Colour laboratories at paint, textile and foam makers read charts and samples patch by patch with a handheld spectrophotometer. They need a bench-top measuring gantry that takes the instrument they already own to each patch, sets it down, lets it read and moves on. Samples run from flat charts to thick foam whose height changes from patch to patch. Technicians work beside the machine without a guard, jog it by hand or run it from a PC, and lift the instrument out for calibration.

The instrument measures 198 × 70 × 98 mm. Its opening lies on the centreline, 172 mm from the rear end, and its side rims stand 7.2 mm above the measuring face. It needs a serial line and 5 V.

The maker is a small instrument builder with sheet-metal, printing, welding and machining equipment. Casting, moulding, extrusion, coating and electronics firms are within reach, as are the usual component catalogues.

| Target or limit | Value |
|---|---|
| Volume | 40 a year |
| Cost, parts and labour | €2,500 |
| Instrument carried | 0.8 kg |
| Measuring field | 500 × 400 mm; an A3 chart in one setting |
| Sample | to 200 mm thick, 200 N |
| Speed | 150 mm/s level, 50 mm/s lifting |
| Position on a patch | ±0.5 mm |
| Force on the sample | at most 10 N |
| Power failure | head stays up |
| Closing gaps within reach | 25 mm for fingers (ISO 13854) wherever the push exceeds 50 N |
| Space, all motion included | 850 wide × 900 deep × 950 mm high |
| Mass | 25 kg |
| Supply | certified 24 V DC, at most 100 W |

## Design

**The sample stands still**

One reading is lift, traverse, lower, settle, measure. The first choice is what moves. A table only as long as the 500 mm field would sweep 1,000 mm, which breaks the 900 mm limit, and its motor would push a 200 N sample. So the bed is fixed and a portal travels along it (X, 500 mm). A carriage crosses the beam (Y, 400 mm) and a slide lifts the instrument (Z, 251 mm).

The bed is a 520 × 755 × 5 mm aluminium plate. Rails on top would collect dust and obstruct samples, so two size 12 profile rails hang beneath it from 25 × 20 mm side members. With 200 N in the middle, the plate sags about 0.7 mm over its 406 mm span (0.0162·P·a²/D). The members sag up to another 0.7 mm (100 N each over 722 mm). The head senses height at every patch, so I accept that.

**Two legs, one motor**

The rails are 426 mm apart, but each leg's two blocks are only 45 mm apart. Pulling 47 N at one leg only, by a belt 176 mm off the middle, would load the blocks with about 47 × 176 / 45 = 184 N and rack the portal. Two open-loop motors could lose step with each other. One motor therefore turns an 8 mm cross shaft, and two T2.5 belts pull both legs. At peak force the shaft's twist lets the far belt lag by 0.02 mm.

I estimate 8.9 kg moving. At 2 m/s² that takes 18 N, and I keep 42 N for wipers, belts and the cable loop, whose drag is still to be measured. The sum of 60 N is over the 50 N finger limit, so X starts at 0.5 m/s²: 8.9 × 0.5 + 42 = 46 N. The 56 mm stepper gives 0.45 N·m at 1.06 A rms. Direct on a 20-tooth pulley (50 mm a turn) that is 57 N, which would do. A 2:1 belt gives 25 mm a turn and 113 N; I take it for its finer steps and set the driver to 0.44 A rms, for 47 N.

The near rail lies against a milled shoulder and is the datum; the far one is tightened where the tie bar puts it.

**Beam and carriage**

The uprights are 100 × 8 mm plates, wide along the bed, where the portal accelerates. Across it they are soft: 3.3 kg at 2 m/s² leans them about 0.2 mm (beam joints taken as hinges, feet as rigid; the arms below them add some more), which must die out before a reading. The 20 × 25 mm beam sits in 4 mm deep notches. Under the same 3.3 kg it bends 0.06 mm.

Y needs 3.3 × 2 = 7 N plus drag. A 42 mm stepper at 0.26 N·m on a 16-tooth pulley, 40 mm a turn, gives 41 N without a reduction.

**A lift that is weak on purpose**

A 2 mm lead screw would hold the head unpowered, but at 30 % efficiency the same motor would push 0.3 × 2π × 0.26 / 0.002 = 245 N, far over the 50 N finger limit. A belt with the 16-tooth pulley stalls at 41 N; on the way down the slide's weight adds 18 N, and the sum of 59 N is still over the limit, though not by much. Its driver is therefore set to 0.78 A rms, for 30 N, which brings the sum to 48 N. The slide's estimated 1.8 kg asks 17.7 N × 6.4 mm = 0.11 N·m, so a 0.5 N·m spring-applied brake on the motor shaft holds it.

Guide rails fixed to the carriage would have to hang down to bed level and would strike thick samples. Instead, two 17 × 9 mm channel rails, 480 mm long, rise with the head through runners on the carriage. Two flanged rollers turn the belt back to the motor.

**Landing by its own weight**

The instrument weighs 0.8 × 9.81 = 7.8 N, which suits the 10 N limit; the motor's push doesn't. So it lies loose on four 3 mm pins between low-friction glides with 0.1 mm play on each side, and its mask stands 3 mm below the cradle. An optical sensor trips 10 mm above the sample. The slide runs on until the pins have dropped 1.5 mm clear, with 1.5 mm left under the cradle. Calibration needs no tool: the instrument lifts out.

**Made forty at a time**

A casting tool for the carriage housing, at perhaps €10,000, would add €250 a machine in the first year, a tenth of the cost aim. Structural pieces are therefore milled from 6061-T6 plate and bar, with radii in pockets and drilled corners in the beam notches. The base shell and cover are 1.52 mm 5052-H32 sheet, laser cut and bent; the cover's two cheeks are welded on. Shaft, collars, rollers and bushes are turned. The three circuit boards are FR4.

Rails, motors, brake, pulleys, belts, bearings, switches and sensor are bought. The steppers run without encoders, from one home switch per axis, also for cost.

**Cables, supply and stop**

Mains stays outside, in a bought 24 V desktop supply. A 20-core flat cable rolls on the base floor, crosses the wall in a channel in the far arm and climbs inside that leg. A 14-core one rolls above the beam, and a 10-core one hangs in a free loop to the slide. Straight from their hole, the Z switch wires would meet the cover's sheet 3 mm above the top edge of its front opening, so they dip 2.5 mm under that edge. The stop button and a corded stop station open one loop, which cuts the drivers' supply and closes the brake. Seven keys for jogging and a serial socket for the PC are drawn; the firmware isn't shown.

The far arm passes through a slot in the wall, where X could crush a finger. The slot ends stay 25 mm from the arm when it meets its bumpers; a notch in the arm provides this at the rear.

**Assembly and service**

The frame, rails, tie and cross shaft are joined first and lowered into the shell. Legs follow, then bed, beam, carriage and slide. The cover drops over the portal and takes eight screws; cradle and instrument come last. The X belts are tensioned through holes in the rear wall, the Y belt at its motor bracket under the cover, the Z belt at the top bar.

**Check against the brief**

- Volume: met; no piece needs its own tool.
- Cost: not costed; parts and hours must be summed against the €2,500 before release. Plain bar and sheet, open-loop motors and bought guides serve it.
- Instrument, 0.8 kg: met; the lift has 30 N, turned down for fingers, against 17.7 N. Its serial line and 5 V come through the 10-core cable, whose voltage drop at 2 A has to be worked out.
- Field: met; travel is 500 × 400 mm, all of it on the bed. Keys 2.5 mm proud would block a corner of about 46 × 151 mm, so they and their lamp end 0.5 mm below the bed's top. With the cradle hung by its middle, the height sensor would look past the bed's edge over the last 38.5 mm across, and the last 2.6 mm would lie off the bed altogether. The cradle therefore sits 43.5 mm further inward on its upright, which keeps the sensor 5 mm inside the edge. A3 is met with its long side along the bed: 400 mm is free for 297.
- Sample: met. The mask rises to 249 mm above the bed; 200 N sags it up to about 1.4 mm.
- Speed: the gearing asks at most 6 motor turns a second; torque at speed is to be tested. X has 47 N for an estimated 46 N, without its rotor's inertia, and no encoder would show a lost step. Its drag or starting rate must come down until there is a reserve.
- Position: to be tested. Full steps are 0.125 mm in X and 0.2 mm in Y. Block play grows about ninefold at beam height, as the tie is short; how much play ±0.5 mm allows the blocks must be worked out before they are ordered.
- Force on the sample: missed where the height changes. On level patches it is 7.8 N from the instrument, which leaves 2.2 N for the pull of its leads and the bump of touching down at up to 50 mm/s; that is to be tested, and a slower last stretch worked out. The sensor looks 39 mm from the aperture, so a height difference above about 1 mm between them upsets the landing, and at a thick sample's near edge it looks past the sample. The cradle can then press with up to 48 N. A switch under the instrument must stop the slide as the pins come clear (run-on 0.05² / (2 × 2) = 0.6 mm). Its type, its seat in the 4.2 mm between the instrument's rims and the cradle's lower edge, and its wires to the slide's socket have to be worked out. Whether neighbouring patches differ by over 2.4 mm (3 less the run-on), where the cradle would touch too, I have to ask the buyer.
- Power failure: met, 0.5 against 0.11 N·m.
- Fingers: met for Y, which stays at 41 N. Not shown for X and Z, whose sums are only 3 and 2 N under the 50 N, on estimated torque and weight. Z presses down with up to 30 + 18 = 48 N while the gap under the cradle closes. X keeps 25 mm in the far slot only until its bumpers are squeezed. The near opening, 6.5 mm high, closes to 8 mm at the rear, and access needs a test finger. With the head lowered beside a thick sample, X could also press a hand against it, at 1.06 A rms with 113 N. Set for 47 N, it is within the limit at all three places by the sum alone. The pushes of X and Z are to be measured; above 50 N, the driver's current must come down, for X together with its drag.
- Space: met; about 740 wide, 810 deep with rear plugs, 837 high.
- Mass: estimated 22 kg, to be weighed.
- Supply: 24 V DC is met, the 100 W isn't shown. The 4 A fuse is rated for 96 W but carries more for a while, and the certified supply is a 120 W one. One of at most 100 W must replace it, and the actual draw is to be tested.

The model that follows doesn't have the switch under the instrument yet, and that holds up its release.

design.py (build123d, millimetres) builds the pieces and their assembly, and ends with product, the parts list, where each made piece names the folder of its shop programs. Its other words: bodies: what moves as one, the first standing still; joins: how the copies of a body hold; joints: a tree, each at 0 in the pose drawn; couples: gears, screws, belts and cables; followers: pushed along until they touch; cables: drawn only; order: each copy with the way it comes from, and how far; show: about six seconds of the product at work; carries: the load of its use; yearly: how many are made in a year; spec: the ratings, loads, sizes and flows of such a product; drives: what moves each axis; tools: tool points with their payload. Part 1 of 4:

FILE: design.py
import math
from collections import defaultdict, namedtuple
from functools import cache

from build123d import *

# ---------------------------------------------------------------- sizes
# Base. The keys are on the near side (+x), the cables rise on the far side (-x).
SHEET = 1.52
BEND_R = SHEET
FOOT_D, FOOT_H, FOOT_SEAT = 25, 6, 2.8
FOOT_X, FOOT_Y = 185, 345
FOOT_BLOCK_W, FOOT_BLOCK_H = 30, 12
FRAME_H = 63
BED_W, BED_L, BED_T, BED_R = 520, 755, 5, 10
FLOOR = FOOT_H + SHEET
BED_UNDER = FLOOR + FRAME_H
BED_TOP = BED_UNDER + BED_T
SHELL_W, SHELL_L = 498, 750
SHELL_TOP = BED_UNDER - 0.3
CORNER_GAP = 0.2  # open seam between the folded walls
ARM_GAP = 6.5  # under the bed's near edge, for the leg arm
CROSS_W, CROSS_T, CROSS_Y = 491, 10, 361  # cross members
WINDOW_X, WINDOW_W, WINDOW_H, WINDOW_R = 55, 90, 45, 6
WINDOW_Z = FLOOR + 6 + WINDOW_H / 2
MEMBER_W, MEMBER_H, DATUM_H = 25, 20, 1.5  # side members, and the shoulder that the near rail lies against
FAR_RAIL_X, NEAR_RAIL_X, RAIL_INSET = -232, 194, 10
FAR_ROW_X, FAR_ROW_Y = -243, (-278, -192, -18, 156, 330)
NEAR_ROW_X, NEAR_ROW_Y = 205, (-216, -42, 132, 306)
CORNER_SCREW_X = 241.5
SQUARE_X, SQUARE_Y, SQUARE_PITCH = -224, -340.5, 33
KEY_X, KEY_Y, KEY_PITCH, KEY_COUNT, KEY_D, KEY_RISE = 227, -350, 17, 7, 9.5, -0.5  # keys and lamp end just below the bed's top
KEYS_Y = [KEY_Y + k * KEY_PITCH for k in range(KEY_COUNT)]
LAMP_Y, LAMP_D = KEYS_Y[-1] + 16, 3
KEY_SPACER, KEY_PLAY = 6, 0.7
PCB_T = 1.6

# Belts: T2.5, polyurethane with steel cords. Tension in each run, no less than the rated pull: X 40 N, reduction 35 N, Y 30 N, Z 30 N
PITCH, BELT_BACK, BELT_LAND, TOOTH_H, TOOTH_ROOT, TOOTH_TIP = 2.5, 0.35, 0.25, 0.7, 1.5, 1.0
WIDE_BELT, NARROW_BELT = 10, 6
SMALL_TEETH, X_TEETH, BIG_TEETH = 16, 20, 40
HUB_L, FLANGE_T = 7, 1
CLAMP_W, CLAMP_L, CLAMP_T, CLAMP_PITCH, CLAMP_GROOVES = 24, 18, 6, 17, 7
GROOVE_W, GROOVE_DEPTH = 1.6, 1.4
CHANNEL_W, NARROW_CHANNEL_W = WIDE_BELT + 0.4, NARROW_BELT + 0.4
CHANNEL_DEPTH = BELT_BACK + BELT_LAND
KEEPER_T = 4.76


def pitch_r(teeth):
    return teeth * PITCH / (2 * math.pi)


def belt_seat(width):
    """From a pulley's hub end to the middle of its teeth."""
    return HUB_L + FLANGE_T + (width + 1) / 2


# Guides: miniature profile rails, sizes 12 and 15
Guide = namedtuple("Guide", "width height waist pitch stack gap block_w block_l steel_l along across deep")
SIZE_12 = Guide(12, 8, 10, 25, 13, 3, 27, 34.7, 21.7, 15, 20, 3.5)
SIZE_15 = Guide(15, 10, 12.6, 40, 16, 4, 32, 42.1, 26.7, 20, 25, 4)
RAIL_SINK = 4.5
BUMPER_D, BUMPER_H, TALL_BUMPER_H = 10, 3, 6
# A long-stroke home switch, measured from its screws: its plunger stands at 9.2, trips at 8.4 +-0.3 and bottoms at 5.9, so it needs no setting.
# Travel ends at 7.9. A rubber bumper follows at 7.4, and has 1.5 to give before the switch bottoms
SWITCH_T, SWITCH_PITCH, SWITCH_FREE, SWITCH_END, SWITCH_BOTTOM, OVERRUN = 5.8, 6.5, 9.2, 7.9, 5.9, 0.5
STOP_GAP = OVERRUN + BUMPER_H  # from the end of travel to the face that carries the bumper

# Flat cables: high-flex, 26 AWG in fine strands, 2 A a core. Their loops roll at a radius of 20
CORE_PITCH, CORE_D, PORTAL_CORE_COUNT, BEAM_CORE_COUNT, SLIDE_CORE_COUNT = 1.27, 1.2, 20, 14, 10
CLIP_L, CLIP_H, CLIP_LIFT, WIDE_CLIP, NARROW_CLIP = 12, 4.5, 2.1, 26, 18  # lift: from a clip's foot to the middle of its cable
CABLE_CLAMP_W, CABLE_CLAMP_PITCH, CABLE_SPACER = 40, 33, 10
X_LANE, X_LANE_CLIP_Y, X_LANE_FOLD_Y, BEAM_CLIP_X, SHELF_CLAMP_X = -85, 60, 95, 25, 45

# X axis: the portal runs along y
PORTAL_Y = 106
X_ENDS = (-185, 315)
X_RAIL_L, X_BLOCK_PITCH = 585, 45
X_RAIL_Y = sum(X_ENDS) / 2
X_SEAT = BED_UNDER - MEMBER_H
TIE_W, TIE_T, TIE_SINK = 80, 7, 4
TIE_TOP = X_SEAT - SIZE_12.stack
TIE_UNDER = TIE_TOP - TIE_T
FAR_BELT_X, NEAR_BELT_X, REDUCTION_X = -177, 157, 136.5
SHAFT_D, SHAFT_Y, SHAFT_ENDS, FLAT_DEPTH = 8, -339, (-210, 183.5), 0.5
SHAFT_Z = TIE_TOP + KEEPER_T + BELT_BACK + pitch_r(X_TEETH)
SHAFT_FLATS = [(-200, -183), (109.5, 116.5), (142, 171)]
HANGER_W, HANGER_SPAN = 12, 385  # a hanger carries each end of the shaft
X_IDLER_Y = SHAFT_Y + 271 * PITCH
X_CLAMPS_Y = (PORTAL_Y, PORTAL_Y - 8 * PITCH)  # one clamp for each end of a belt
KEY_WAY_D = 5  # lets a hexagon key reach the tension screws
REDUCTION_C, REDUCTION_TILT, TENSION_TRAVEL = 62, 9, 3
X_MOTOR_X = 118
X_MOTOR_Y = SHAFT_Y + REDUCTION_C * math.cos(math.radians(REDUCTION_TILT))
X_MOTOR_Z = SHAFT_Z - REDUCTION_C * math.sin(math.radians(REDUCTION_TILT))
SEAT_D, SEAT_DEPTH, SEAT_RELIEF_D, LEAD_IN = 22, 7, 18, 0.4  # bearing 608
COLLAR_D, COLLAR_L, COLLAR_NOSE_D, COLLAR_NOSE_L = 16, 9, 11, 1
FORK_W, FORK_H, FORK_FRONT, FORK_BACK, FORK_GAP, FORK_THROAT, FORK_R = 26, 16, 7, 17, 13.1, 11, 2.5
AXLE_D = 5
PRESS, SLIP = 0.02, 0.02  # holes for bearings and dowels are this much under size, or over
PUSH_FIT = 0.04  # key caps and plugs grip by this much

# Portal
UPRIGHT_X, UPRIGHT_T, UPRIGHT_W = 262, 8, 100
UPRIGHT_TOP = BED_TOP + 369
BEAM_W, BEAM_H, BEAM_Y = 20, 25, 112
BEAM_UNDER = BED_TOP + 365
BEAM_TOP = BEAM_UNDER + BEAM_H
NOTCH_W = BEAM_W + 0.1
NEAR_ARM_W, NEAR_ARM_T, RISER_X, RISER_W = 70, 4.5, 234, 20
ARM_CHANNEL_W, ARM_CHANNEL_DEPTH = 27, 1.6  # the flat cable crosses the far wall sunk in the arm, under tie and upright
FINGER_GAP, SLOT_PLAY, NECK_X, NECK_R = 25, 1, (-260, -222), 5  # the far arm stops this far from the ends of its slot (ISO 13854)
NECK_Y = PORTAL_Y + TIE_W / 2 + BUMPER_H - FINGER_GAP
COVER_D, SPACER_L = 122, 15
COVER_NEAR = UPRIGHT_X + UPRIGHT_T + SHEET
COVER_FAR = -COVER_NEAR - SPACER_L
COVER_X, COVER_W = (COVER_NEAR + COVER_FAR) / 2, COVER_NEAR - COVER_FAR
CROWN, ARCH_R, SHOULDER_FLAT = BED_TOP + 450, 2790, 3
FASCIA = BED_TOP + 408
NEAR_HEM = BED_TOP - 23
FAR_HEM = BED_TOP - 58
COVER_SCREW_PITCH, COVER_SCREW_Z = 60, (BED_TOP + 52, BED_TOP + 357)

# Y axis: the carriage runs along x
CARRIAGE_X = 5
Y_ENDS = (-203, 197)
Y_RAIL_L, Y_BLOCK_PITCH = 502, 44
Y_MOTOR_X, Y_BELT_Y = -237.5, 143.5
Y_TAKE_UP, Y_LET_OFF = 3, 1.5  # the motor moves so far from the idler, or towards it; the belt's tension takes 1
Y_IDLER_X = Y_MOTOR_X + 192 * PITCH
Y_BELT_Z = BEAM_UNDER - 3.5
CARRIAGE_W, CARRIAGE_T, CARRIAGE_BACK = 90, 5, 139
DECK = BEAM_UNDER - SIZE_15.stack  # top of the carriage base

# Z axis
Z_RANGE = (-31, 220)
HOUSING_W, HOUSING_H, HOUSING_FRONT, HOUSING_BACK = 82, 76, 18, 37
NOSE_W, NOSE_FRONT, ROLLER_ROOM_W, ROLLER_ROOM_H, ROLLER_ROOM_R = 30, 2, 20, 57, 5
Z_MOTOR_Y, Z_MOTOR_Z, Z_MOTOR_X = 63, DECK + 31.5, CARRIAGE_X + 13
SIDE_PLATE_T, SIDE_PLATE_H, SIDE_PLATE_BACK = 6, 54, 85
BRAKE_X, BRAKE_D, BRAKE_L, BRAKE_PCD, BRAKE_TURN = CARRIAGE_X - 19, 46, 29, 40, -12
BRAKE_SPIGOT_D, BRAKE_SPIGOT_L = 16, 2
ROLLER_D, ROLLER_W, ROLLER_FLANGE_D, ROLLER_FLANGE_T, ROLLER_PITCH = 18, 14, 22, 3.5, 24
ROLLER_SEAT_D, ROLLER_SEAT_DEPTH, ROLLER_BORE, ROLLER_PRESS = 11, 5, 9.5, 0.01  # bearing 685 in an N7 seat
ROLLER_PIN_D, ROLLER_END_PLAY = 3, 0.2
BUSH_D, BUSH_L, BUSH_FLANGE_D, BUSH_BORE = AXLE_D + 0.005, 4.8, 6.8, ROLLER_PIN_D + 0.03  # k5 in a bearing's inner ring, free on the pin
BUSH_CHAMFER, BUSH_FLANGE_T = 0.3, (ROLLER_ROOM_W - ROLLER_W - ROLLER_END_PLAY) / 2
ROLLER_Y = CLAMP_T + ROLLER_D / 2
RIBBON_SLOT_X, RIBBON_SLOT_Y, RIBBON_SLOT_L, RIBBON_SLOT_W, RIBBON_SLOT_R = CARRIAGE_X - 3, 81, 19, 12, 2  # passes the flat cable's plug
Z_RAIL_W, Z_RAIL_D, Z_RAIL_WALL, Z_RAIL_PITCH, Z_RAIL_HOLES, Z_RAIL_SPAN = 17, 9, 1.5, 85, 6, 64
Z_RAIL_L, Z_RAIL_TOP = 480, BED_TOP + 541.5  # the rails are cut off level with the bottom block
Z_RAIL_FOOT = Z_RAIL_TOP - Z_RAIL_L
Z_HOLES = [Z_RAIL_TOP - (k + 0.5) * Z_RAIL_PITCH for k in reversed(range(Z_RAIL_HOLES))]
Z_RAILS_X = [CARRIAGE_X - Z_RAIL_SPAN / 2, CARRIAGE_X + Z_RAIL_SPAN / 2]
RUNNER_L, RUNNER_PITCH, RUNNER_Z = 67, 40, DECK + 36.5
BAR_L, BAR_T, TOP_BAR_H, MIDDLE_BAR_H = 87, 5, 14, 10
ANCHOR_Z, ANCHOR_SCREW_X, ANCHOR_SLOT = Z_HOLES[-1] + 2, (CARRIAGE_X - 20, CARRIAGE_X - 13), 4
RIBBON_X, RIBBON_GROOVE_W, RIBBON_GROOVE_DEPTH = CARRIAGE_X + 15, 15, 2  # in the middle bar's back
BLOCK_Z = (BED_TOP + 62, DECK - CARRIAGE_T - STOP_GAP - Z_RANGE[1])
BLOCK_BACK, EAR_T, EAR_H = 28, 9, 26
BLOCK_W = Z_RAIL_SPAN - Z_RAIL_W - 0.1
BLOCK_WALL, BLOCK_ROOM_W = 7, CLAMP_W + 1
LOWER_CLAMP_Z = BLOCK_Z[0] + 48  # 205 belt teeth from the anchor

# Cradle, instrument and sample
# The slide runs on until the pins have dropped 1.5 clear: the instrument then stands on the sample by its own 7.8 N, with 1.5 in hand either way
FOAM_X, FOAM_Y, FOAM_H, FOAM_SINK = (-168, 72), (-260, 118), 30, 1
INSTRUMENT_L, INSTRUMENT_W, INSTRUMENT_H = 198, 70, 98
MASK_Z, MASK_PROUD = BED_TOP + FOAM_H - FOAM_SINK, 3
PAD_T, PAD_PLAY = 4, 0.1  # glides guide the instrument and don't grip it
CRADLE_X, CRADLE_BACK, CRADLE_H, CRADLE_WALL, CRADLE_END = (-153, 76), -13, 22, 6, 8  # far enough inward for the height sensor to stay over the bed
CRADLE_Y = (CRADLE_BACK - INSTRUMENT_W - 2 * (CRADLE_WALL + PAD_T + PAD_PLAY), CRADLE_BACK)
CRADLE_Z = MASK_Z + MASK_PROUD
HEAD_Y = sum(CRADLE_Y) / 2
STEM_W, STEM_T, STEM_H = 43, 6, 107  # the cradle's upright
STEM_SLOT_W, STEM_DROP, LEVER_Z = 5.5, 15, CRADLE_Z + 68  # the cradle stands at its highest, and can be let down so far
PIN_X, PIN_D, PIN_L, PIN_RISE = (-137, -14), 3, 16, 2.7
SENSOR_X, SENSOR_Y, SENSOR_D, SENSOR_L = 63, -42, 18, 60
SENSOR_BOSS_X, SENSOR_BOSS_Y, SENSOR_BOSS_R = 50.6, -64, 5  # the boss locates the instrument's nose
SIGHT_W, SIGHT_DEPTH = 4, 1  # a notch under the cradle's end marks the aperture's line
INSTRUMENT_X = CRADLE_X[0] + CRADLE_END + PAD_PLAY
APERTURE_RUN = 172  # from the instrument's rear
APERTURE = (INSTRUMENT_X + APERTURE_RUN, HEAD_Y, MASK_Z)

# Electrics, all
PANEL_Z, ROCKER_Y, POWER_Y, STATION_Y, STOP_Y = 29, -267, -287, -307, -336
ROCKER_CUT, SOCKET_D, STOP_HOLE = (12.9, 19.2), 12, 16.2
DSUB_CUT, DSUB_PITCH, DSUB_Z = (19.6, 11.4), 25, FLOOR + 15
DSUB_FLANGE, LOCK_H, HOOD_EAR = 0.8, 4.8, 18
VENT_ROWS, VENT_PITCH, VENT_COUNT, VENT_L, VENT_W = 84, 10, 7, 40, 3
STANDOFF_L = 6
CONTROLLER_X, CONTROLLER_Y, CONTROLLER_SIZE, CONTROLLER_INSET = 8, -284, (96, 150), 4.5
CONTROLLER_PLUGS = {"power": (-40, -56), "stop": (-41, -14), "x motor": (33, -64), "x switch": (41, 2), "portal": (-8, 66), "keys": (28, 66), "serial": (-39, 40)}
JUNCTION_SPACER = 5
JUNCTION_PLUGS = {"in": (0, -12), "out": (0, 12), "motor": (0, 0), "brake": (-21, -11), "switch": (21, -11)}
KEY_PLUG = (11, -8)

# ---------------------------------------------------------------- holes and fasteners
# Set screws, and the screws of portal, carriage and slide, go in with medium thread lock
UP, DOWN, NEAR, FAR, REAR, FRONT = (Vector(v) for v in [(0, 0, 1), (0, 0, -1), (1, 0, 0), (-1, 0, 0), (0, 1, 0), (0, -1, 0)])
CORNER = (Align.MIN, Align.MIN, Align.MIN)
STANDING = (Align.CENTER, Align.CENTER, Align.MIN)
HANGING = (Align.CENTER, Align.CENTER, Align.MAX)
THREAD_PITCH = {1.6: 0.35, 2.5: 0.45, 3: 0.5, 4: 0.7, 5: 0.8}
TAP_DRILL = {1.6: 1.25, 2.5: 2.05, 3: 2.5, 4: 3.3, 5: 4.2}
CLEARANCE = {1.6: 1.8, 2.5: 2.9, 3: 3.4, 4: 4.5, 5: 5.5}
COUNTERBORE = {2.5: 5, 3: 6, 5: 9.5}
NUT_SIZE = {3: (5.5, 2.4), 4: (7, 3.2)}
SUNK_HEAD = 2.24  # ISO 10642, times the thread
DRILL_POINT = 0.3  # height of a 118 degree point, times its diameter
STANDARDS = {"Cap": "ISO4762", "Button": "ISO7380", "Countersunk": "ISO10642", "Set": "ISO4026", "Hexagon": "ISO4017"}

# kind: plain, sunk, recessed, tapped or reamed; head: diameter of a countersink or counterbore, and the latter's depth
Bore = namedtuple("Bore", "kind d at way depth through head sink", defaults=(True, 0, 0))
STANDARD_PARTS = {}  # name: (standard, builder)
STANDARD_PLACES = defaultdict(list)


def facing(at, z, x=None):
    """The place of a piece whose own z, and x, point these ways."""
    return Location(Plane(origin=at, z_dir=z, x_dir=x or (NEAR if abs(Vector(z).X) < 0.9 else REAR)))


def both(middle, pitch):
    return [middle - pitch / 2, middle + pitch / 2]


def rail_holes(middle, length, guide):
    count = int((length - 10) // guide.pitch) + 1
    return [middle + (k - (count - 1) / 2) * guide.pitch for k in range(count)]


def pilot(hole):
    """Diameter and depth of the drill that goes before a tap or reamer."""
    if hole.kind == "tapped":
        return TAP_DRILL[hole.d], hole.depth + 3 * THREAD_PITCH[hole.d]
    return round(hole.d - 0.2, 1), hole.depth + 0.6


def drill(holes):
    """Cuts the holes into the part that is being built."""
    alike = defaultdict(list)
    for hole in holes:
        alike[hole._replace(at=None, way=None, depth=round(hole.depth, 3))].append(facing(hole.at, hole.way))
    for hole, mouths in alike.items():
        with Locations(*mouths):
            Cylinder(hole.d / 2, hole.depth, align=STANDING, mode=Mode.SUBTRACT)
            if hole.kind == "sunk":
                Cone(hole.head / 2, hole.d / 2, (hole.head - hole.d) / 2, align=STANDING, mode=Mode.SUBTRACT)
            if hole.kind == "recessed":
                Cylinder(hole.head / 2, hole.sink, align=STANDING, mode=Mode.SUBTRACT)
            if not hole.through:
                d, depth = pilot(hole)
                Cylinder(d / 2, depth, align=STANDING, mode=Mode.SUBTRACT)
                with Locations((0, 0, depth)):
                    Cone(d / 2, 0, DRILL_POINT * d, align=STANDING, mode=Mode.SUBTRACT)


def lead_in(mouth, size, r):
    """Chamfers the mouth of a pocket in the part that is being built. The mouth is a plane whose z points into the part."""
    with BuildSketch(mouth) as rim:
        RectangleRounded(size[0] + 2 * LEAD_IN, size[1] + 2 * LEAD_IN, r + LEAD_IN + 0.01)
    extrude(rim.sketch, amount=LEAD_IN, taper=45, mode=Mode.SUBTRACT)


def round_seat(mouth, way, d, depth):
    """Cuts a round seat with its lead-in into the part that is being built."""
    with Locations(facing(mouth, way)):
        Cylinder(d / 2, depth, align=STANDING, mode=Mode.SUBTRACT)
        Cone(d / 2 + LEAD_IN, d / 2 - LEAD_IN, 2 * LEAD_IN, align=STANDING, mode=Mode.SUBTRACT)


class Parts:
    """Copies of one standard part that go in together, each at a seat, pointing one way."""

    def __init__(self, name, standard, builder, seats, way, z=None):
        self.seats, self.way = [Vector(seat) for seat in seats], way
        STANDARD_PARTS[name] = standard, builder
        self.names = [f"{name}-{len(STANDARD_PLACES[name]) + k + 1}" for k in range(len(self.seats))]
        STANDARD_PLACES[name] += [facing(seat, z or -way) for seat in self.seats]
        self.length = 10

    def along(self, distance):
        return [seat + self.way * distance for seat in self.seats]


class Screws(Parts):
    def __init__(self, head, d, length, way, seats):
        super().__init__(f"{head} screw M{d}x{length}", f"{STANDARDS[head]} M{d}x{length}", lambda: make_screw(head, d, length), seats, way)
        self.head, self.d, self.length = head, d, length


class Dowels(Parts):
    def __init__(self, d, length, way, seats):
        super().__init__(f"Dowel {d}x{length}", f"ISO2338 {d}x{length}", lambda: make_dowel(d, length), seats, way, z=way)
        self.d, self.length = d, length


def nuts(d, way, seats):
    return Parts(f"Nut M{d}", f"ISO4032 M{d}", lambda: make_nut(d), seats, way)


def washers(d, way, seats):
    return Parts(f"Washer M{d}", f"ISO7089 M{d}", lambda: make_washer(d), seats, way)


class ScrewLocks(Parts):
    """They hold a D socket on its panel, and take the screws of its plug."""

    def __init__(self, way, seats):
        super().__init__("Screw lock", f"D-sub screw lock, hexagon 4.75 x {LOCK_H}, M3 stud 6 long, tapped M3", lambda: make_screw_lock(), seats, way)
        self.head, self.d, self.length = "Hexagon", 3, 6


def bumpers(way, seats, name="Bumper", height=BUMPER_H):
    return Parts(name, f"FOOT {BUMPER_D}x{height}", lambda: make_bumper(height), seats, way, z=way)


class Block:
    """The envelope of a piece where it sits in the machine. The piece's own origin is its lowest corner."""

    def __init__(self, x, y, z):
        self.x, self.y, self.z = spans = [sorted(span) for span in (x, y, z)]
        self.low = Vector(*(span[0] for span in spans))
        self.size = tuple(round(span[1] - span[0], 4) for span in spans)
        self.at = Location(self.low)

    def own(self, *point):
        return Vector(*point) - self.low

    def met_by(self, parts):
        """Where each of the parts enters the envelope, how far that is from its seat, and how thick it is there."""
        axis = [abs(c) > 0.5 for c in parts.way].index(True)
        sign = tuple(parts.way)[axis]
        for seat in parts.seats:
            point = tuple(self.own(*seat))
            ahead = ((0 if sign > 0 else self.size[axis]) - point[axis]) * sign
            if all(0 < point[k] < self.size[k] for k in range(3) if k != axis) and -self.size[axis] < ahead < parts.length:
                yield Vector(point) + parts.way * ahead, ahead, self.size[axis]

    def passes(self, *groups):
        """Clearance holes, countersunk or counterbored where the head lies in the piece."""
        holes = []
        for screws in groups:
            for mouth, ahead, thick in self.met_by(screws):
                hole = Bore("plain", CLEARANCE[screws.d], mouth, screws.way, thick)
                if screws.head == "Countersunk" and abs(ahead) < 0.01:
                    hole = hole._replace(kind="sunk", head=round(SUNK_HEAD * screws.d, 2))
                elif ahead < -0.01:
                    hole = hole._replace(kind="recessed", head=COUNTERBORE[screws.d], sink=round(-ahead, 3))
                holes.append(hole)
        return holes

    def takes(self, *groups, fit=-PRESS):
        """Tapped holes for screws and reamed ones for dowels; right through where no floor would be left."""
        holes = []
        for parts in groups:
            for mouth, ahead, thick in self.met_by(parts):
                kind, d = ("tapped", parts.d) if isinstance(parts, Screws) else ("reamed", parts.d + fit)
                hole = Bore(kind, d, mouth, parts.way, math.ceil(parts.length - ahead + 0.9), False)
                holes.append(hole if pilot(hole)[1] + DRILL_POINT * parts.d + 1 < thick else hole._replace(depth=thick, through=True))
        return holes


# ---------------------------------------------------------------- motors
Stepper = namedtuple("Stepper", "side length pitch hole deep pilot boss shaft reach flat front rear corner head wire")
NEMA_23 = Stepper(56.4, 56, 47.14, 5.1, 5, 38.1, 1.6, 8, 21, 15, 5, 14, 4, 4.8, 1.5)
NEMA_17 = Stepper(42.3, 40, 31, 3, 4.5, 22, 2, 5, 24, 15, 8, 9, 4.5, 0, 1.2)
NEMA_17_LONG = NEMA_17._replace(reach=45, flat=39, rear=12)  # its long shaft carries pulley and brake
PILOT_PLAY, PILOT_FIT = 0.2, 0.03  # where a motor slides to tension its belt, and where it is centred

# ---------------------------------------------------------------- where the pieces sit: base
BED = Block(both(0, BED_W), both(0, BED_L), (BED_UNDER, BED_TOP))
FAR_MEMBER = Block((FAR_RAIL_X + RAIL_INSET - MEMBER_W, FAR_RAIL_X + RAIL_INSET), (-CROSS_Y, CROSS_Y), (X_SEAT, BED_UNDER))
NEAR_MEMBER = Block((NEAR_RAIL_X - RAIL_INSET, NEAR_RAIL_X - RAIL_INSET + MEMBER_W), (-CROSS_Y, CROSS_Y), (X_SEAT, BED_UNDER))
FRONT_CROSS = Block(both(0, CROSS_W), (-CROSS_Y - CROSS_T, -CROSS_Y), (FLOOR, BED_UNDER))
REAR_CROSS = Block(both(0, CROSS_W), (CROSS_Y, CROSS_Y + CROSS_T), (FLOOR, BED_UNDER))
FOOT_BLOCK = Block(both(FOOT_X, FOOT_BLOCK_W), (CROSS_Y - FOOT_BLOCK_W, CROSS_Y), (FLOOR, FLOOR + FOOT_BLOCK_H))
HANGER = Block(both(SQUARE_X + SQUARE_PITCH / 2, HANGER_W), (-CROSS_Y, SHAFT_Y + 20), (BED_UNDER - 35, BED_UNDER))
X_MOTOR_PLATE = Block((X_MOTOR_X, X_MOTOR_X + 10), (-CROSS_Y, X_ENDS[0] - TIE_W / 2 - STOP_GAP), (FLOOR + 1, BED_UNDER - 1))  # its end carries the X home bumper
FORK = Block(both(NEAR_BELT_X, FORK_W), (X_IDLER_Y - FORK_FRONT, X_IDLER_Y + FORK_BACK), both(SHAFT_Z, FORK_H))
KEY_BOARD = Block(both(KEY_X + 0.5, 35), (KEY_Y - 9, LAMP_Y + 6), (BED_UNDER - KEY_SPACER - PCB_T, BED_UNDER - KEY_SPACER))
CONTROLLER = Block(both(CONTROLLER_X, CONTROLLER_SIZE[0]), both(CONTROLLER_Y, CONTROLLER_SIZE[1]), (FOOT_H + STANDOFF_L, FOOT_H + STANDOFF_L + PCB_T))
X_BELTS_X, X_RAILS_X = (FAR_BELT_X, NEAR_BELT_X), (FAR_RAIL_X, NEAR_RAIL_X)
X_STRIKE_Z = TIE_TOP - TIE_T / 2
X_SWITCH = Vector(X_MOTOR_PLATE.x[1], X_ENDS[0] - TIE_W / 2 - SWITCH_END, X_STRIKE_Z)
FEET = [(x, y) for y in (-FOOT_Y, FOOT_Y) for x in (-FOOT_X, FOOT_X)]

BED_SCREWS = Screws("Countersunk", 3, 10, DOWN, [(x, y, BED_TOP) for x, y in [
    *[(x, y) for x in (-CORNER_SCREW_X, CORNER_SCREW_X) for y in both(0, 2 * CROSS_Y + CROSS_T)],
    *[(x, y) for x in both(SQUARE_X, SQUARE_PITCH) for y in both(SQUARE_Y, SQUARE_PITCH)],
    *[(FAR_ROW_X, y) for y in FAR_ROW_Y], *[(NEAR_ROW_X, y) for y in NEAR_ROW_Y]]])
KEY_SCREWS = Screws("Countersunk", 3, 16, DOWN, [(x, y, BED_TOP) for x in both(KEY_X + 0.5, 26) for y in (KEYS_Y[0] + KEY_PITCH / 2, KEYS_Y[-1] - KEY_PITCH / 2)])
KEY_NUTS = nuts(3, UP, KEY_SCREWS.along(BED_T + KEY_SPACER + PCB_T))
X_RAIL_SCREWS = [Screws("Cap", 3, 10, UP, [(x, y, X_SEAT - SIZE_12.height + RAIL_SINK) for y in rail_holes(X_RAIL_Y, X_RAIL_L, SIZE_12)]) for x in X_RAILS_X]
MEMBER_ENDS = [(x + side * out, BED_UNDER - down) for x, side in zip(X_RAILS_X, (-1, 1)) for out, down in ((7.5, 14), (-6, 6))]
MEMBER_SCREWS = [Screws("Countersunk", 4, 20, way, [(x, -way.Y * REAR_CROSS.y[1], z) for x, z in MEMBER_ENDS]) for way in (REAR, FRONT)]
FOOT_BLOCK_SCREWS = [Screws("Countersunk", 4, 20, way, [(x, -way.Y * REAR_CROSS.y[1], FLOOR + FOOT_BLOCK_H / 2) for foot in (-FOOT_X, FOOT_X) for x in both(foot, 18)]) for way in (REAR, FRONT)]
HANGER_SCREWS = Screws("Countersunk", 4, 16, REAR, [(sum(HANGER.x) / 2 + x, FRONT_CROSS.y[0], BED_UNDER - down) for x in (0, HANGER_SPAN) for down in (14, 28)])
X_PLATE_SCREWS = Screws("Countersunk", 4, 20, REAR, [(sum(X_MOTOR_PLATE.x) / 2, FRONT_CROSS.y[0], BED_UNDER - down) for down in (6, 50)])
X_MOTOR_SCREWS = Screws("Cap", 4, 20, NEAR, [(X_MOTOR_X - NEMA_23.front, y, z) for y in both(X_MOTOR_Y, NEMA_23.pitch) for z in both(X_MOTOR_Z, NEMA_23.pitch)])
X_MOTOR_WASHERS = washers(4, FAR, X_MOTOR_SCREWS.along(NEMA_23.front + X_MOTOR_PLATE.size[0]))
X_MOTOR_NUTS = nuts(4, FAR, X_MOTOR_WASHERS.along(-0.8))
X_SWITCH_SCREWS = Screws("Cap", 1.6, 10, FAR, [X_SWITCH + (SWITCH_T, 0, z) for z in both(0, SWITCH_PITCH)])
TENSION_SCREWS = Screws("Countersunk", 3, 25, FRONT, [(x, REAR_CROSS.y[1], SHAFT_Z) for belt in X_BELTS_X for x in both(belt, 19.5)])
TENSION_NUTS = nuts(3, REAR, TENSION_SCREWS.along(CROSS_T))
FORK_PINS = Dowels(AXLE_D, FORK_W, NEAR, [(x - FORK_W / 2, X_IDLER_Y, SHAFT_Z) for x in X_BELTS_X])
FOOT_SCREWS = Screws("Button", 4, 12, UP, [(x, y, FOOT_H - FOOT_SEAT) for x, y in FEET])
SHELL_SCREWS = Screws("Button", 4, 10, UP, [(x, y, FOOT_H) for x in both(0, 290) for y in both(0, 2 * CROSS_Y + CROSS_T - 2)])
CONTROLLER_SCREWS = Screws("Cap", 3, 6, DOWN, [(x, y, CONTROLLER.z[1]) for x in both(CONTROLLER_X, CONTROLLER_SIZE[0] - 2 * CONTROLLER_INSET) for y in both(CONTROLLER_Y, CONTROLLER_SIZE[1] - 2 * CONTROLLER_INSET)])
STANDOFFS = Parts("Standoff", f"STANDOFF M3x{STANDOFF_L}", lambda: make_sleeve(4.2, 3, STANDOFF_L), CONTROLLER_SCREWS.along(PCB_T + STANDOFF_L), UP, z=UP)
PORT_LOCKS = ScrewLocks(FRONT, [(x, SHELL_L / 2 + DSUB_FLANGE, DSUB_Z) for port in (-WINDOW_X, WINDOW_X) for x in both(port, DSUB_PITCH)])
PORT_NUTS = nuts(3, REAR, PORT_LOCKS.along(DSUB_FLANGE + SHEET))
X_REAR_BUMPERS = bumpers(REAR, [(x, CROSS_Y, X_STRIKE_Z) for x in both(0, 250)])
X_HOME_BUMPER = bumpers(FRONT, [(sum(X_MOTOR_PLATE.x) / 2, X_MOTOR_PLATE.y[1], X_STRIKE_Z)])
BIG_PULLEY_X = REDUCTION_X + belt_seat(WIDE_BELT)
FAR_PULLEY_X, NEAR_PULLEY_X = FAR_BELT_X - belt_seat(WIDE_BELT), NEAR_BELT_X + belt_seat(WIDE_BELT)  # hubs outward: the near belt pulls close to its bearing
COLLAR_SCREW_Z = (COLLAR_L + COLLAR_NOSE_L) / 2
SHAFT_SET_SCREWS = Screws("Set", 3, 5, DOWN, [(x, SHAFT_Y, SHAFT_Z + SHAFT_D / 2 - FLAT_DEPTH + 5) for x in [
    HANGER.x[1] + COLLAR_SCREW_Z, X_MOTOR_X - COLLAR_SCREW_Z, BIG_PULLEY_X - HUB_L / 2, FAR_PULLEY_X + HUB_L / 2, NEAR_PULLEY_X - HUB_L / 2]])
X_MOTOR_FLAT = UP.rotate(Axis.X, -REDUCTION_TILT)
X_MOTOR_PULLEY = Vector(REDUCTION_X - belt_seat(WIDE_BELT), X_MOTOR_Y, X_MOTOR_Z)
X_SET_SCREW = Screws("Set", 3, 5, -X_MOTOR_FLAT, [X_MOTOR_PULLEY + NEAR * HUB_L / 2 + X_MOTOR_FLAT * (NEMA_23.shaft / 2 - FLAT_DEPTH + 5)])

# ---------------------------------------------------------------- portal
LEG_X = UPRIGHT_X + UPRIGHT_T / 2
LEG_OUT = UPRIGHT_X + UPRIGHT_T
TIE = Block((FAR_RAIL_X - 14.5, RISER_X + RISER_W / 2), both(PORTAL_Y, TIE_W), (TIE_UNDER, TIE_TOP))
FAR_ARM = Block((-LEG_OUT - 2, -190), both(PORTAL_Y, TIE_W), (TIE_UNDER - TIE_T, TIE_UNDER))
NEAR_ARM = Block((RISER_X - RISER_W / 2, LEG_OUT), both(PORTAL_Y, NEAR_ARM_W), (TIE_TOP, BED_UNDER - 1))
NEAR_ARM_BLADE = Block(NEAR_ARM.x, NEAR_ARM.y, (NEAR_ARM.z[1] - NEAR_ARM_T, NEAR_ARM.z[1]))
FAR_UPRIGHT = Block((-LEG_OUT, -UPRIGHT_X), both(PORTAL_Y, UPRIGHT_W), (FAR_ARM.z[1], UPRIGHT_TOP))
NEAR_UPRIGHT = Block((UPRIGHT_X, LEG_OUT), both(PORTAL_Y, UPRIGHT_W), (NEAR_ARM.z[1], UPRIGHT_TOP))
BEAM = Block((-LEG_OUT, LEG_OUT), both(BEAM_Y, BEAM_W), (BEAM_UNDER, BEAM_TOP))
Y_MOTOR_BRACKET = Block((Y_MOTOR_X - 37, Y_MOTOR_X + 21.5), both(Y_BELT_Y, 42), (UPRIGHT_TOP, UPRIGHT_TOP + KEEPER_T))
Y_IDLER_BRACKET = Block(both(Y_IDLER_X, 28), (BEAM.y[1], BEAM.y[1] + 30), (Y_BELT_Z + 4.5, Y_BELT_Z + 18.5))
SWITCH_BLOCK = Block((-UPRIGHT_X, Y_ENDS[0] - CARRIAGE_W / 2 - STOP_GAP), (64, 104), (DECK - 8, DECK + 7))  # its inner face carries the Y home bumper
SWITCH_LEDGE = Block(SWITCH_BLOCK.x, (SWITCH_BLOCK.y[0], 82), (DECK + (SWITCH_T - CARRIAGE_T) / 2, SWITCH_BLOCK.z[1]))
Y_SWITCH = Vector(Y_ENDS[0] - CARRIAGE_W / 2 - SWITCH_END, sum(SWITCH_LEDGE.y) / 2, SWITCH_LEDGE.z[0])
X_BLOCKS = [(x, y) for x in X_RAILS_X for y in both(PORTAL_Y, X_BLOCK_PITCH)]
SLOT_Y = (X_ENDS[0] - TIE_W / 2 - OVERRUN - FINGER_GAP, CROSS_Y)  # openings of the shell
SLOT_Z = (FAR_ARM.z[0] - SLOT_PLAY, FAR_ARM.z[1] + SLOT_PLAY)

# The near rail is the datum: it lies against its member's shoulder, and two pins square the tie on its blocks. The far rail and its blocks float on their screws.
TIE_SCREWS = Screws("Cap", 3, 6, UP, [(x, y, TIE_UNDER + TIE_SINK) for bx, by in X_BLOCKS for x in both(bx, SIZE_12.across) for y in both(by, SIZE_12.along)])
DATUM_PINS = Dowels(3, 10, UP, [(NEAR_RAIL_X + (SIZE_12.block_w + 3) / 2, y, TIE_UNDER) for y in both(PORTAL_Y, X_BLOCK_PITCH)])
RISER_DOWELS = Dowels(3, 10, UP, [(RISER_X, y, TIE_UNDER) for y in both(PORTAL_Y, 30)])
FAR_ARM_DOWELS = Dowels(3, 10, DOWN, [(-204, y, TIE_TOP) for y in both(PORTAL_Y, 38)])
X_CABLE_SCREWS = Screws("Cap", 3, 20, DOWN, [(x, PORTAL_Y, TIE_TOP + CABLE_SPACER + CLIP_H) for x in both(X_LANE, CABLE_CLAMP_PITCH)])
X_CLAMP_SCREWS = Screws("Cap", 3, 16, DOWN, [(x, y, TIE_TOP + KEEPER_T + CLAMP_T) for y in X_CLAMPS_Y for belt in X_BELTS_X for x in both(belt, CLAMP_PITCH)])
FAR_ARM_SCREWS = Screws("Cap", 4, 14, DOWN, [(x, y, TIE_TOP) for x in (-211, -197) for y in both(PORTAL_Y, 56)])
RISER_SCREWS = Screws("Cap", 5, 30, DOWN, [(RISER_X, y, TIE_TOP + 24) for y in both(PORTAL_Y, 50)])
FAR_LEG_SCREWS = Screws("Cap", 4, 16, UP, [(-LEG_X, y, FAR_ARM.z[0]) for y in both(PORTAL_Y, 68)])
NEAR_LEG_SCREWS = Screws("Cap", 4, 14, UP, [(LEG_X, y, NEAR_ARM_BLADE.z[0]) for y in both(PORTAL_Y, 56)])
FAR_LEG_DOWELS = Dowels(3, 10, UP, [(-LEG_X, y, FAR_ARM.z[1] - NEAR_ARM_T) for y in both(PORTAL_Y, 40)])
NEAR_LEG_DOWELS = Dowels(3, 10, UP, [(LEG_X, y, NEAR_ARM_BLADE.z[0]) for y in both(PORTAL_Y, 40)])
BEAM_SCREWS = Screws("Cap", 4, 35, DOWN, [(x, y, BEAM_TOP) for x in (-LEG_X, LEG_X) for y in both(BEAM_Y, 10)])
Y_RAIL_SCREWS = Screws("Cap", 3, 12, UP, [(x, BEAM_Y, BEAM_UNDER - SIZE_15.height + RAIL_SINK) for x in rail_holes(0, Y_RAIL_L, SIZE_15)])
Y_MOTOR_SCREWS = Screws("Cap", 3, 8, UP, [(x, y, UPRIGHT_TOP) for x in both(Y_MOTOR_X, NEMA_17.pitch) for y in both(Y_BELT_Y, NEMA_17.pitch)])
Y_BRACKET_SCREWS = Screws("Cap", 3, 12, DOWN, [(-LEG_X, y, Y_MOTOR_BRACKET.z[1] + 0.5) for y in (130, 150)])
Y_BRACKET_WASHERS = washers(3, DOWN, Y_BRACKET_SCREWS.along(0.5))
Y_MOTOR_PULLEY = Vector(Y_MOTOR_X, Y_BELT_Y, Y_BELT_Z - belt_seat(NARROW_BELT))
Y_SET_SCREW = Screws("Set", 3, 5, FRONT, [Y_MOTOR_PULLEY + (0, NEMA_17.shaft / 2 - FLAT_DEPTH + 5, HUB_L / 2)])
Y_IDLER_SCREW = Screws("Cap", AXLE_D, 20, UP, [(Y_IDLER_X, Y_BELT_Y, Y_BELT_Z - 4.5)])
Y_IDLER_BRACKET_SCREWS = Screws("Cap", 4, 40, FRONT, [(x, Y_IDLER_BRACKET.y[1], sum(Y_IDLER_BRACKET.z) / 2) for x in both(Y_IDLER_X, 18)])
SWITCH_BLOCK_SCREWS = Screws("Countersunk", 3, 16, NEAR, [(-LEG_OUT, y, sum(SWITCH_BLOCK.z) / 2) for y in (86, 100)])  # flush under the rising cable
Y_HOME_BUMPER = bumpers(FAR, [(SWITCH_BLOCK.x[1], (SWITCH_LEDGE.y[1] + SWITCH_BLOCK.y[1]) / 2, DECK - CARRIAGE_T / 2)])
Y_SWITCH_SCREWS = Screws("Cap", 1.6, 10, UP, [Y_SWITCH + (0, y, -SWITCH_T) for y in both(0, SWITCH_PITCH)])
COVER_POINTS = [(y, z) for y in both(PORTAL_Y, COVER_SCREW_PITCH) for z in COVER_SCREW_Z]
NEAR_COVER_SCREWS = Screws("Button", 3, 8, FAR, [(COVER_NEAR, y, z) for y, z in COVER_POINTS])
FAR_COVER_SCREWS = Screws("Button", 3, 6, NEAR, [(COVER_FAR, y, z) for y, z in COVER_POINTS])

# ---------------------------------------------------------------- carriage
CARRIAGE_BASE = Block(both(CARRIAGE_X, CARRIAGE_W), (HOUSING_FRONT, CARRIAGE_BACK), (DECK - CARRIAGE_T, DECK))
HOUSING = Block(both(CARRIAGE_X, HOUSING_W), (NOSE_FRONT, HOUSING_BACK), (DECK, DECK + HOUSING_H))
HOUSING_WINGS = Block(HOUSING.x, (HOUSING_FRONT, HOUSING_BACK), HOUSING.z)
NOSE = Block(both(CARRIAGE_X, NOSE_W), (NOSE_FRONT, HOUSING_FRONT), HOUSING.z)
NOSE_CHEEK = Block((NOSE.x[0], CARRIAGE_X - ROLLER_ROOM_W / 2), NOSE.y, NOSE.z)
Z_MOTOR_PLATE = Block((Z_MOTOR_X - SIDE_PLATE_T, Z_MOTOR_X), (HOUSING_BACK, SIDE_PLATE_BACK), (DECK, DECK + SIDE_PLATE_H))
BRAKE_PLATE = Block((BRAKE_X, BRAKE_X + SIDE_PLATE_T), Z_MOTOR_PLATE.y, Z_MOTOR_PLATE.z)
Y_BELT_BACK = Y_BELT_Y - pitch_r(SMALL_TEETH) - BELT_BACK
BELT_POST = Block(both(CARRIAGE_X, CLAMP_L), (Y_BELT_BACK - 8, Y_BELT_BACK), (DECK, Y_BELT_Z + CLAMP_W / 2))  # as large as its clamp, it stays 2 clear of the Y motor's bracket on the home bumper
Z_MOTOR_BACK = Z_MOTOR_X + NEMA_17.length
STRAP_Z, CABLE_ARM_Z = both(Z_MOTOR_Z, NEMA_17.pitch)
CABLE_ARM_T, CABLE_ARM_RISER, CABLE_ARM_WEB, SHELF_TOP = 3.04, 15, 20, BEAM_TOP + 39  # the arm rises in front of the beam, and its shelf reaches over it
CABLE_ARM = Block((Z_MOTOR_BACK, Z_MOTOR_BACK + CABLE_ARM_T), (Z_MOTOR_Y - 20, BEAM.y[0] - 3), both(CABLE_ARM_Z, 9))
SHELF = Block((SHELF_CLAMP_X - 7, CABLE_ARM.x[1]), (CABLE_ARM.y[1] - CABLE_ARM_RISER, BEAM_Y + CABLE_CLAMP_W / 2 + 2), (SHELF_TOP - CABLE_ARM_T, SHELF_TOP))
BUMPER_STRAP = Block((Z_MOTOR_BACK, Z_MOTOR_BACK + SHEET), both(Z_MOTOR_Y, 39), both(STRAP_Z - 1, 11))
JUNCTION_X, JUNCTION_Y = (Z_MOTOR_X + BRAKE_X) / 2, 69
JUNCTION = Block(both(JUNCTION_X, 54), both(JUNCTION_Y, 38), (Z_MOTOR_PLATE.z[1] + JUNCTION_SPACER, Z_MOTOR_PLATE.z[1] + JUNCTION_SPACER + PCB_T))
Y_BLOCKS_X = both(CARRIAGE_X, Y_BLOCK_PITCH)
ROLLERS_Z = both(Z_MOTOR_Z, ROLLER_PITCH)
STRIKER_FLATS, STRIKER_H = 8, 3.5  # the flat head of an M5 hexagon screw
Z_SWITCH = Vector(NOSE.x[0], sum(NOSE.y) / 2, BLOCK_Z[1] + STRIKER_H + Z_RANGE[1] + SWITCH_END)  # on the far side, clear of the flat cable
Z_MOTOR_PULLEY = Vector(CARRIAGE_X - belt_seat(NARROW_BELT), Z_MOTOR_Y, Z_MOTOR_Z)

CARRIAGE_SCREWS = Screws("Countersunk", 3, 8, UP, [(x, y, CARRIAGE_BASE.z[0]) for block in Y_BLOCKS_X for x in both(block, SIZE_15.along) for y in both(BEAM_Y, SIZE_15.across)])
HOUSING_SCREWS = Screws("Countersunk", 4, 16, UP, [(x, sum(HOUSING_WINGS.y) / 2, CARRIAGE_BASE.z[0]) for x in both(CARRIAGE_X, 40)])
SIDE_PLATE_SCREWS = Screws("Countersunk", 3, 12, UP, [(sum(plate.x) / 2, y, CARRIAGE_BASE.z[0]) for plate, rear in ((BRAKE_PLATE, 60), (Z_MOTOR_PLATE, 68)) for y in (44, rear)])
SIDE_PLATE_DOWELS = Dowels(3, 10, UP, [(sum(plate.x) / 2, y, CARRIAGE_BASE.z[0]) for plate in (BRAKE_PLATE, Z_MOTOR_PLATE) for y in (52, 76)])  # they line the brake up with the motor
POST_SCREWS = Screws("Countersunk", 3, 12, UP, [(x, sum(BELT_POST.y) / 2, CARRIAGE_BASE.z[0]) for x in both(CARRIAGE_X, 10)])
Y_CLAMP_SCREWS = Screws("Cap", 3, 12, FRONT, [(CARRIAGE_X, Y_BELT_BACK + CLAMP_T, z) for z in both(Y_BELT_Z, CLAMP_PITCH)])
RUNNER_SCREWS = Screws("Cap", 3, 20, FRONT, [(x, HOUSING_BACK - 5, z) for x in Z_RAILS_X for z in both(RUNNER_Z, RUNNER_PITCH)])
ROLLER_PINS = Dowels(ROLLER_PIN_D, NOSE_W, FAR, [(NOSE.x[1], ROLLER_Y, z) for z in ROLLERS_Z])
Z_SWITCH_SCREWS = Screws("Cap", 1.6, 10, NEAR, [Z_SWITCH + (-SWITCH_T, y, 0) for y in both(0, SWITCH_PITCH)])
Z_MOTOR_SCREWS = Screws("Cap", 3, 10, NEAR, [(Z_MOTOR_PLATE.x[0], y, z) for y in both(Z_MOTOR_Y, NEMA_17.pitch) for z in both(Z_MOTOR_Z, NEMA_17.pitch)])
Z_SET_SCREW = Screws("Set", 3, 5, DOWN, [Z_MOTOR_PULLEY + (HUB_L / 2, 0, NEMA_17.shaft / 2 - FLAT_DEPTH + 5)])
BRAKE_SCREWS = Screws("Cap", 3, 35, NEAR, [Vector(BRAKE_X - BRAKE_L, Z_MOTOR_Y, Z_MOTOR_Z) + FRONT.rotate(Axis.X, BRAKE_TURN + a) * BRAKE_PCD / 2 for a in (0, 120, 240)])

CABLE_ARM_SCREWS = Screws("Button", 3, 6, FAR, [(CABLE_ARM.x[1], y, CABLE_ARM_Z) for y in both(Z_MOTOR_Y, NEMA_17.pitch)])
Y_CABLE_SCREWS = Screws("Button", 3, 8, DOWN, [(SHELF_CLAMP_X, y, SHELF_TOP + CLIP_H) for y in both(BEAM_Y, CABLE_CLAMP_PITCH)])
STRAP_SCREWS = Screws("Button", 3, 5, FAR, [(BUMPER_STRAP.x[1], y, STRAP_Z) for y in both(Z_MOTOR_Y, NEMA_17.pitch)])
Y_NEAR_BUMPER = bumpers(FAR, [(BUMPER_STRAP.x[1], Z_MOTOR_Y - 2, sum(BUMPER_STRAP.z) / 2)], "Tall bumper", TALL_BUMPER_H)  # it stands 2.8 beyond the nearest screw head
JUNCTION_SCREWS = Screws("Cap", 3, 12, DOWN, [(sum(plate.x) / 2, JUNCTION_Y + 1, JUNCTION.z[1]) for plate in (BRAKE_PLATE, Z_MOTOR_PLATE)])

# ---------------------------------------------------------------- slide
TOP_BAR = Block(both(CARRIAGE_X, BAR_L), (-BAR_T, 0), both(Z_HOLES[-1], TOP_BAR_H))
MIDDLE_BAR = Block(both(CARRIAGE_X, BAR_L), (-BAR_T, 0), both(Z_HOLES[3], MIDDLE_BAR_H))
ANCHOR = Block((CARRIAGE_X - 23.25, CARRIAGE_X + CLAMP_W / 2), (0, CLAMP_T), both(ANCHOR_Z, CLAMP_L))
BOTTOM_BLOCK = Block(both(CARRIAGE_X, BAR_L), (-EAR_T, BLOCK_BACK), BLOCK_Z)
BLOCK_EARS = Block(BOTTOM_BLOCK.x, (-EAR_T, 0), (BLOCK_Z[0], BLOCK_Z[0] + EAR_H))
BLOCK_FRONT = Block(both(CARRIAGE_X, BLOCK_W), (-BLOCK_WALL, 0), BLOCK_Z)
BLOCK_CHEEKS = [Block((CARRIAGE_X + side * BLOCK_ROOM_W / 2, CARRIAGE_X + side * BLOCK_W / 2), (0, BLOCK_BACK), BLOCK_Z) for side in (-1, 1)]
SOCKET_Y, SOCKET_Z = 36, BLOCK_Z[0] + 19
SOCKET_PLATE = Block((BLOCK_FRONT.x[0] - SHEET, BLOCK_FRONT.x[0]), (12, SOCKET_Y + 11), both(SOCKET_Z, 38))
STEM = Block(both(CARRIAGE_X, STEM_W), (CRADLE_Y[1], CRADLE_Y[1] + STEM_T), (CRADLE_Z, CRADLE_Z + STEM_H))
CRADLE_ZS = (CRADLE_Z, CRADLE_Z + CRADLE_H)
CRADLE_INSIDE = (CRADLE_Y[0] + CRADLE_WALL, CRADLE_Y[1] - CRADLE_WALL)
CRADLE_FRONT = Block(CRADLE_X, (CRADLE_Y[0], CRADLE_INSIDE[0]), CRADLE_ZS)
CRADLE_REAR = Block(CRADLE_X, (CRADLE_INSIDE[1], CRADLE_Y[1]), CRADLE_ZS)
CRADLE_TAIL = Block((CRADLE_X[0], CRADLE_X[0] + CRADLE_END), CRADLE_INSIDE, CRADLE_ZS)
SENSOR_BLOCK = Block((SENSOR_BOSS_X, CRADLE_X[1]), CRADLE_INSIDE, CRADLE_ZS)
SENSOR_FOOT = CRADLE_Z + 1
LEVER_SEAT = Vector(CARRIAGE_X, STEM.y[0], LEVER_Z)

BAR_SCREWS = Screws("Button", 4, 6, FRONT, [(x, Z_RAIL_WALL, z) for x in Z_RAILS_X for z in (Z_HOLES[3], Z_HOLES[-1])])
BLOCK_SCREWS = Screws("Button", 4, 10, FRONT, [(x, Z_RAIL_WALL, Z_HOLES[0]) for x in Z_RAILS_X])
ANCHOR_SCREWS = Screws("Button", 3, 10, REAR, [(x, -BAR_T, ANCHOR_Z) for x in ANCHOR_SCREW_X])
UPPER_CLAMP_SCREWS = Screws("Cap", 3, 10, FRONT, [(x, CLAMP_T + KEEPER_T, ANCHOR_Z) for x in both(CARRIAGE_X, CLAMP_PITCH)])
LOWER_CLAMP_SCREWS = Screws("Cap", 3, 16, FRONT, [(x, CLAMP_T + KEEPER_T, LOWER_CLAMP_Z) for x in both(CARRIAGE_X, CLAMP_PITCH)])
STRIKER = Screws("Hexagon", 5, 10, DOWN, [(sum(BLOCK_CHEEKS[0].x) / 2, Z_SWITCH.Y, BLOCK_Z[1])])  # its head trips the Z home switch
Z_HOME_BUMPER = bumpers(DOWN, [(sum(BLOCK_CHEEKS[0].x) / 2, BLOCK_BACK - BUMPER_D / 2, BLOCK_Z[1])])  # it meets the carriage base
SOCKET_PLATE_SCREWS = Screws("Button", 3, 6, NEAR, [(SOCKET_PLATE.x[0], 20, z) for z in both(SOCKET_Z, 24)])
SOCKET_LOCKS = ScrewLocks(NEAR, [(SOCKET_PLATE.x[0] - DSUB_FLANGE, SOCKET_Y, z) for z in both(SOCKET_Z, DSUB_PITCH)])
SOCKET_NUTS = nuts(3, FAR, SOCKET_LOCKS.along(DSUB_FLANGE + SHEET))
PLUG_SCREWS = Screws("Cap", 3, 16, NEAR, SOCKET_LOCKS.along(DSUB_FLANGE - HOOD_EAR))
CRADLE_SCREWS = [Screws("Cap", 2.5, 10, way, [(x, y + way.Y * 2.7, z) for x in (CRADLE_X[0] + CRADLE_END / 2, CRADLE_X[1] - CRADLE_END / 2) for z in both(sum(CRADLE_ZS) / 2, 11)]) for y, way in zip(CRADLE_Y, (REAR, FRONT))]
CRADLE_PINS = [Dowels(PIN_D, PIN_L, way, [(x, y, CRADLE_Z + PIN_RISE) for x in PIN_X]) for y, way in zip(CRADLE_Y, (REAR, FRONT))]
STEM_SCREWS = Screws("Countersunk", 4, 12, FRONT, [(x, STEM.y[1], sum(CRADLE_ZS) / 2) for x in both(CARRIAGE_X, 26)])
SENSOR_SCREW = Screws("Set", 4, 4, FAR, [(CRADLE_X[1], SENSOR_Y, sum(CRADLE_ZS) / 2)])


def within(piece, part, holes):
    """Holes that were laid out on a part of a piece's envelope, about the piece's own origin."""
    return [hole._replace(at=hole.at + part.low - piece.low) for hole in holes]


# ---------------------------------------------------------------- made pieces: base
BED_HOLES = BED.passes(BED_SCREWS, KEY_SCREWS) + [
    *[Bore("plain", KEY_D + KEY_PLAY, BED.own(KEY_X, y, BED_TOP), DOWN, BED_T) for y in KEYS_Y],
    Bore("plain", LAMP_D + 0.3, BED.own(KEY_X, LAMP_Y, BED_TOP), DOWN, BED_T)]


def make_bed():
    with BuildPart() as bed:
        with BuildSketch():
            RectangleRounded(BED_W, BED_L, BED_R, align=Align.MIN)
        extrude(amount=BED_T)
        drill(BED_HOLES)
    return bed.part


SHELL_AT = Pos(0, 0, FOOT_H)
SHELL_H = SHELL_TOP - FOOT_H
SHELL_FLAT = (SHELL_W - 2 * (BEND_R + SHEET), SHELL_L - 2 * (BEND_R + SHEET))
SIDE_WALL_L = SHELL_L - 2 * (SHEET + CORNER_GAP)


def floor_openings():
    with BuildSketch() as openings:
        for parts, d in ((FOOT_SCREWS, CLEARANCE[4]), (SHELL_SCREWS, CLEARANCE[4]), (STANDOFFS, 4.2)):
            with Locations(*[(seat.X, seat.Y) for seat in parts.seats]):
                Circle(d / 2)
        with Locations((CONTROLLER_X, CONTROLLER_Y)):  # air for the drivers, which leaves by the arms' openings
            with GridLocations(VENT_PITCH, VENT_ROWS, VENT_COUNT, 2):
                SlotOverall(VENT_L, VENT_W, rotation=90)
    return openings.sketch


def wall_openings(way):
    """The openings of the wall that faces this way: along the wall, and up from the shell's underside."""
    with BuildSketch() as openings:
        if way == NEAR:  # the near arm passes over the wall
            with Locations((sum(SLOT_Y) / 2, BED_UNDER - ARM_GAP - FOOT_H)):
                RectangleRounded(SLOT_Y[1] - SLOT_Y[0], 4 * ARM_GAP, 2, align=(Align.CENTER, Align.MIN))
        if way == FAR:  # far arm, power switch, sockets for the supply and the stop station, and stop button
            with Locations((sum(SLOT_Y) / 2, sum(SLOT_Z) / 2 - FOOT_H)):
                RectangleRounded(SLOT_Y[1] - SLOT_Y[0], SLOT_Z[1] - SLOT_Z[0], 2)
            with Locations((ROCKER_Y, PANEL_Z - FOOT_H)):
                RectangleRounded(*ROCKER_CUT, 0.5)
            with Locations(*[(y, PANEL_Z - FOOT_H) for y in (POWER_Y, STATION_Y)]):
                Circle(SOCKET_D / 2 + 0.1)
            with Locations((STOP_Y, PANEL_Z - FOOT_H)):
                Circle(STOP_HOLE / 2)
        if way == REAR:  # ways to the tension screws, and two D-sub 9 sockets
            with Locations(*[(seat.X, seat.Z - FOOT_H) for seat in TENSION_SCREWS.seats]):
                Circle(KEY_WAY_D / 2)
            with Locations(*[(x, DSUB_Z - FOOT_H) for x in (-WINDOW_X, WINDOW_X)]):
                RectangleRounded(*DSUB_CUT, 2)
                with GridLocations(DSUB_PITCH, 1, 2, 1):
                    Circle(1.6)
    return openings.sketch


def make_base_shell():
    with BuildPart() as shell:
        for plane, width, run in ((Plane.XZ, SHELL_W, SHELL_FLAT[1]), (Plane.YZ, SHELL_L, SHELL_FLAT[0])):
            with BuildSketch(plane):  # floor and bends
                RectangleRounded(width, 20, BEND_R + SHEET, align=(Align.CENTER, Align.MIN))
                with Locations((0, SHEET)):
                    RectangleRounded(width - 2 * SHEET, 20, BEND_R, align=(Align.CENTER, Align.MIN), mode=Mode.SUBTRACT)
                Rectangle(width, BEND_R + SHEET, align=(Align.CENTER, Align.MIN), mode=Mode.INTERSECT)
            extrude(amount=run / 2, both=True)
        with Locations((0, 0, BEND_R + SHEET)):
            with GridLocations(SHELL_W - SHEET, 1, 2, 1):
                Box(SHEET, SIDE_WALL_L, SHELL_H - BEND_R - SHEET, align=STANDING)
            with GridLocations(1, SHELL_L - SHEET, 1, 2):
                Box(SHELL_W, SHEET, SHELL_H - BEND_R - SHEET, align=STANDING)
        extrude(floor_openings(), amount=SHEET, mode=Mode.SUBTRACT)
        for way, plane, half in ((NEAR, Plane.YZ, SHELL_W / 2), (FAR, Plane.YZ, SHELL_W / 2), (REAR, Plane.XZ, SHELL_L / 2)):
            extrude(Pos(way * half) * (plane * wall_openings(way)), amount=SHEET, dir=-way, mode=Mode.SUBTRACT)
    return shell.part


def drilled_bar(block, holes):
    with BuildPart() as bar:
        Box(*block.size, align=CORNER)
        drill(holes)
    return bar.part


FAR_MEMBER_HOLES = FAR_MEMBER.takes(X_RAIL_SCREWS[0], BED_SCREWS, *MEMBER_SCREWS)
NEAR_MEMBER_HOLES = NEAR_MEMBER.takes(X_RAIL_SCREWS[1], BED_SCREWS, *MEMBER_SCREWS)


def make_far_side_member():
    return drilled_bar(FAR_MEMBER, FAR_MEMBER_HOLES)
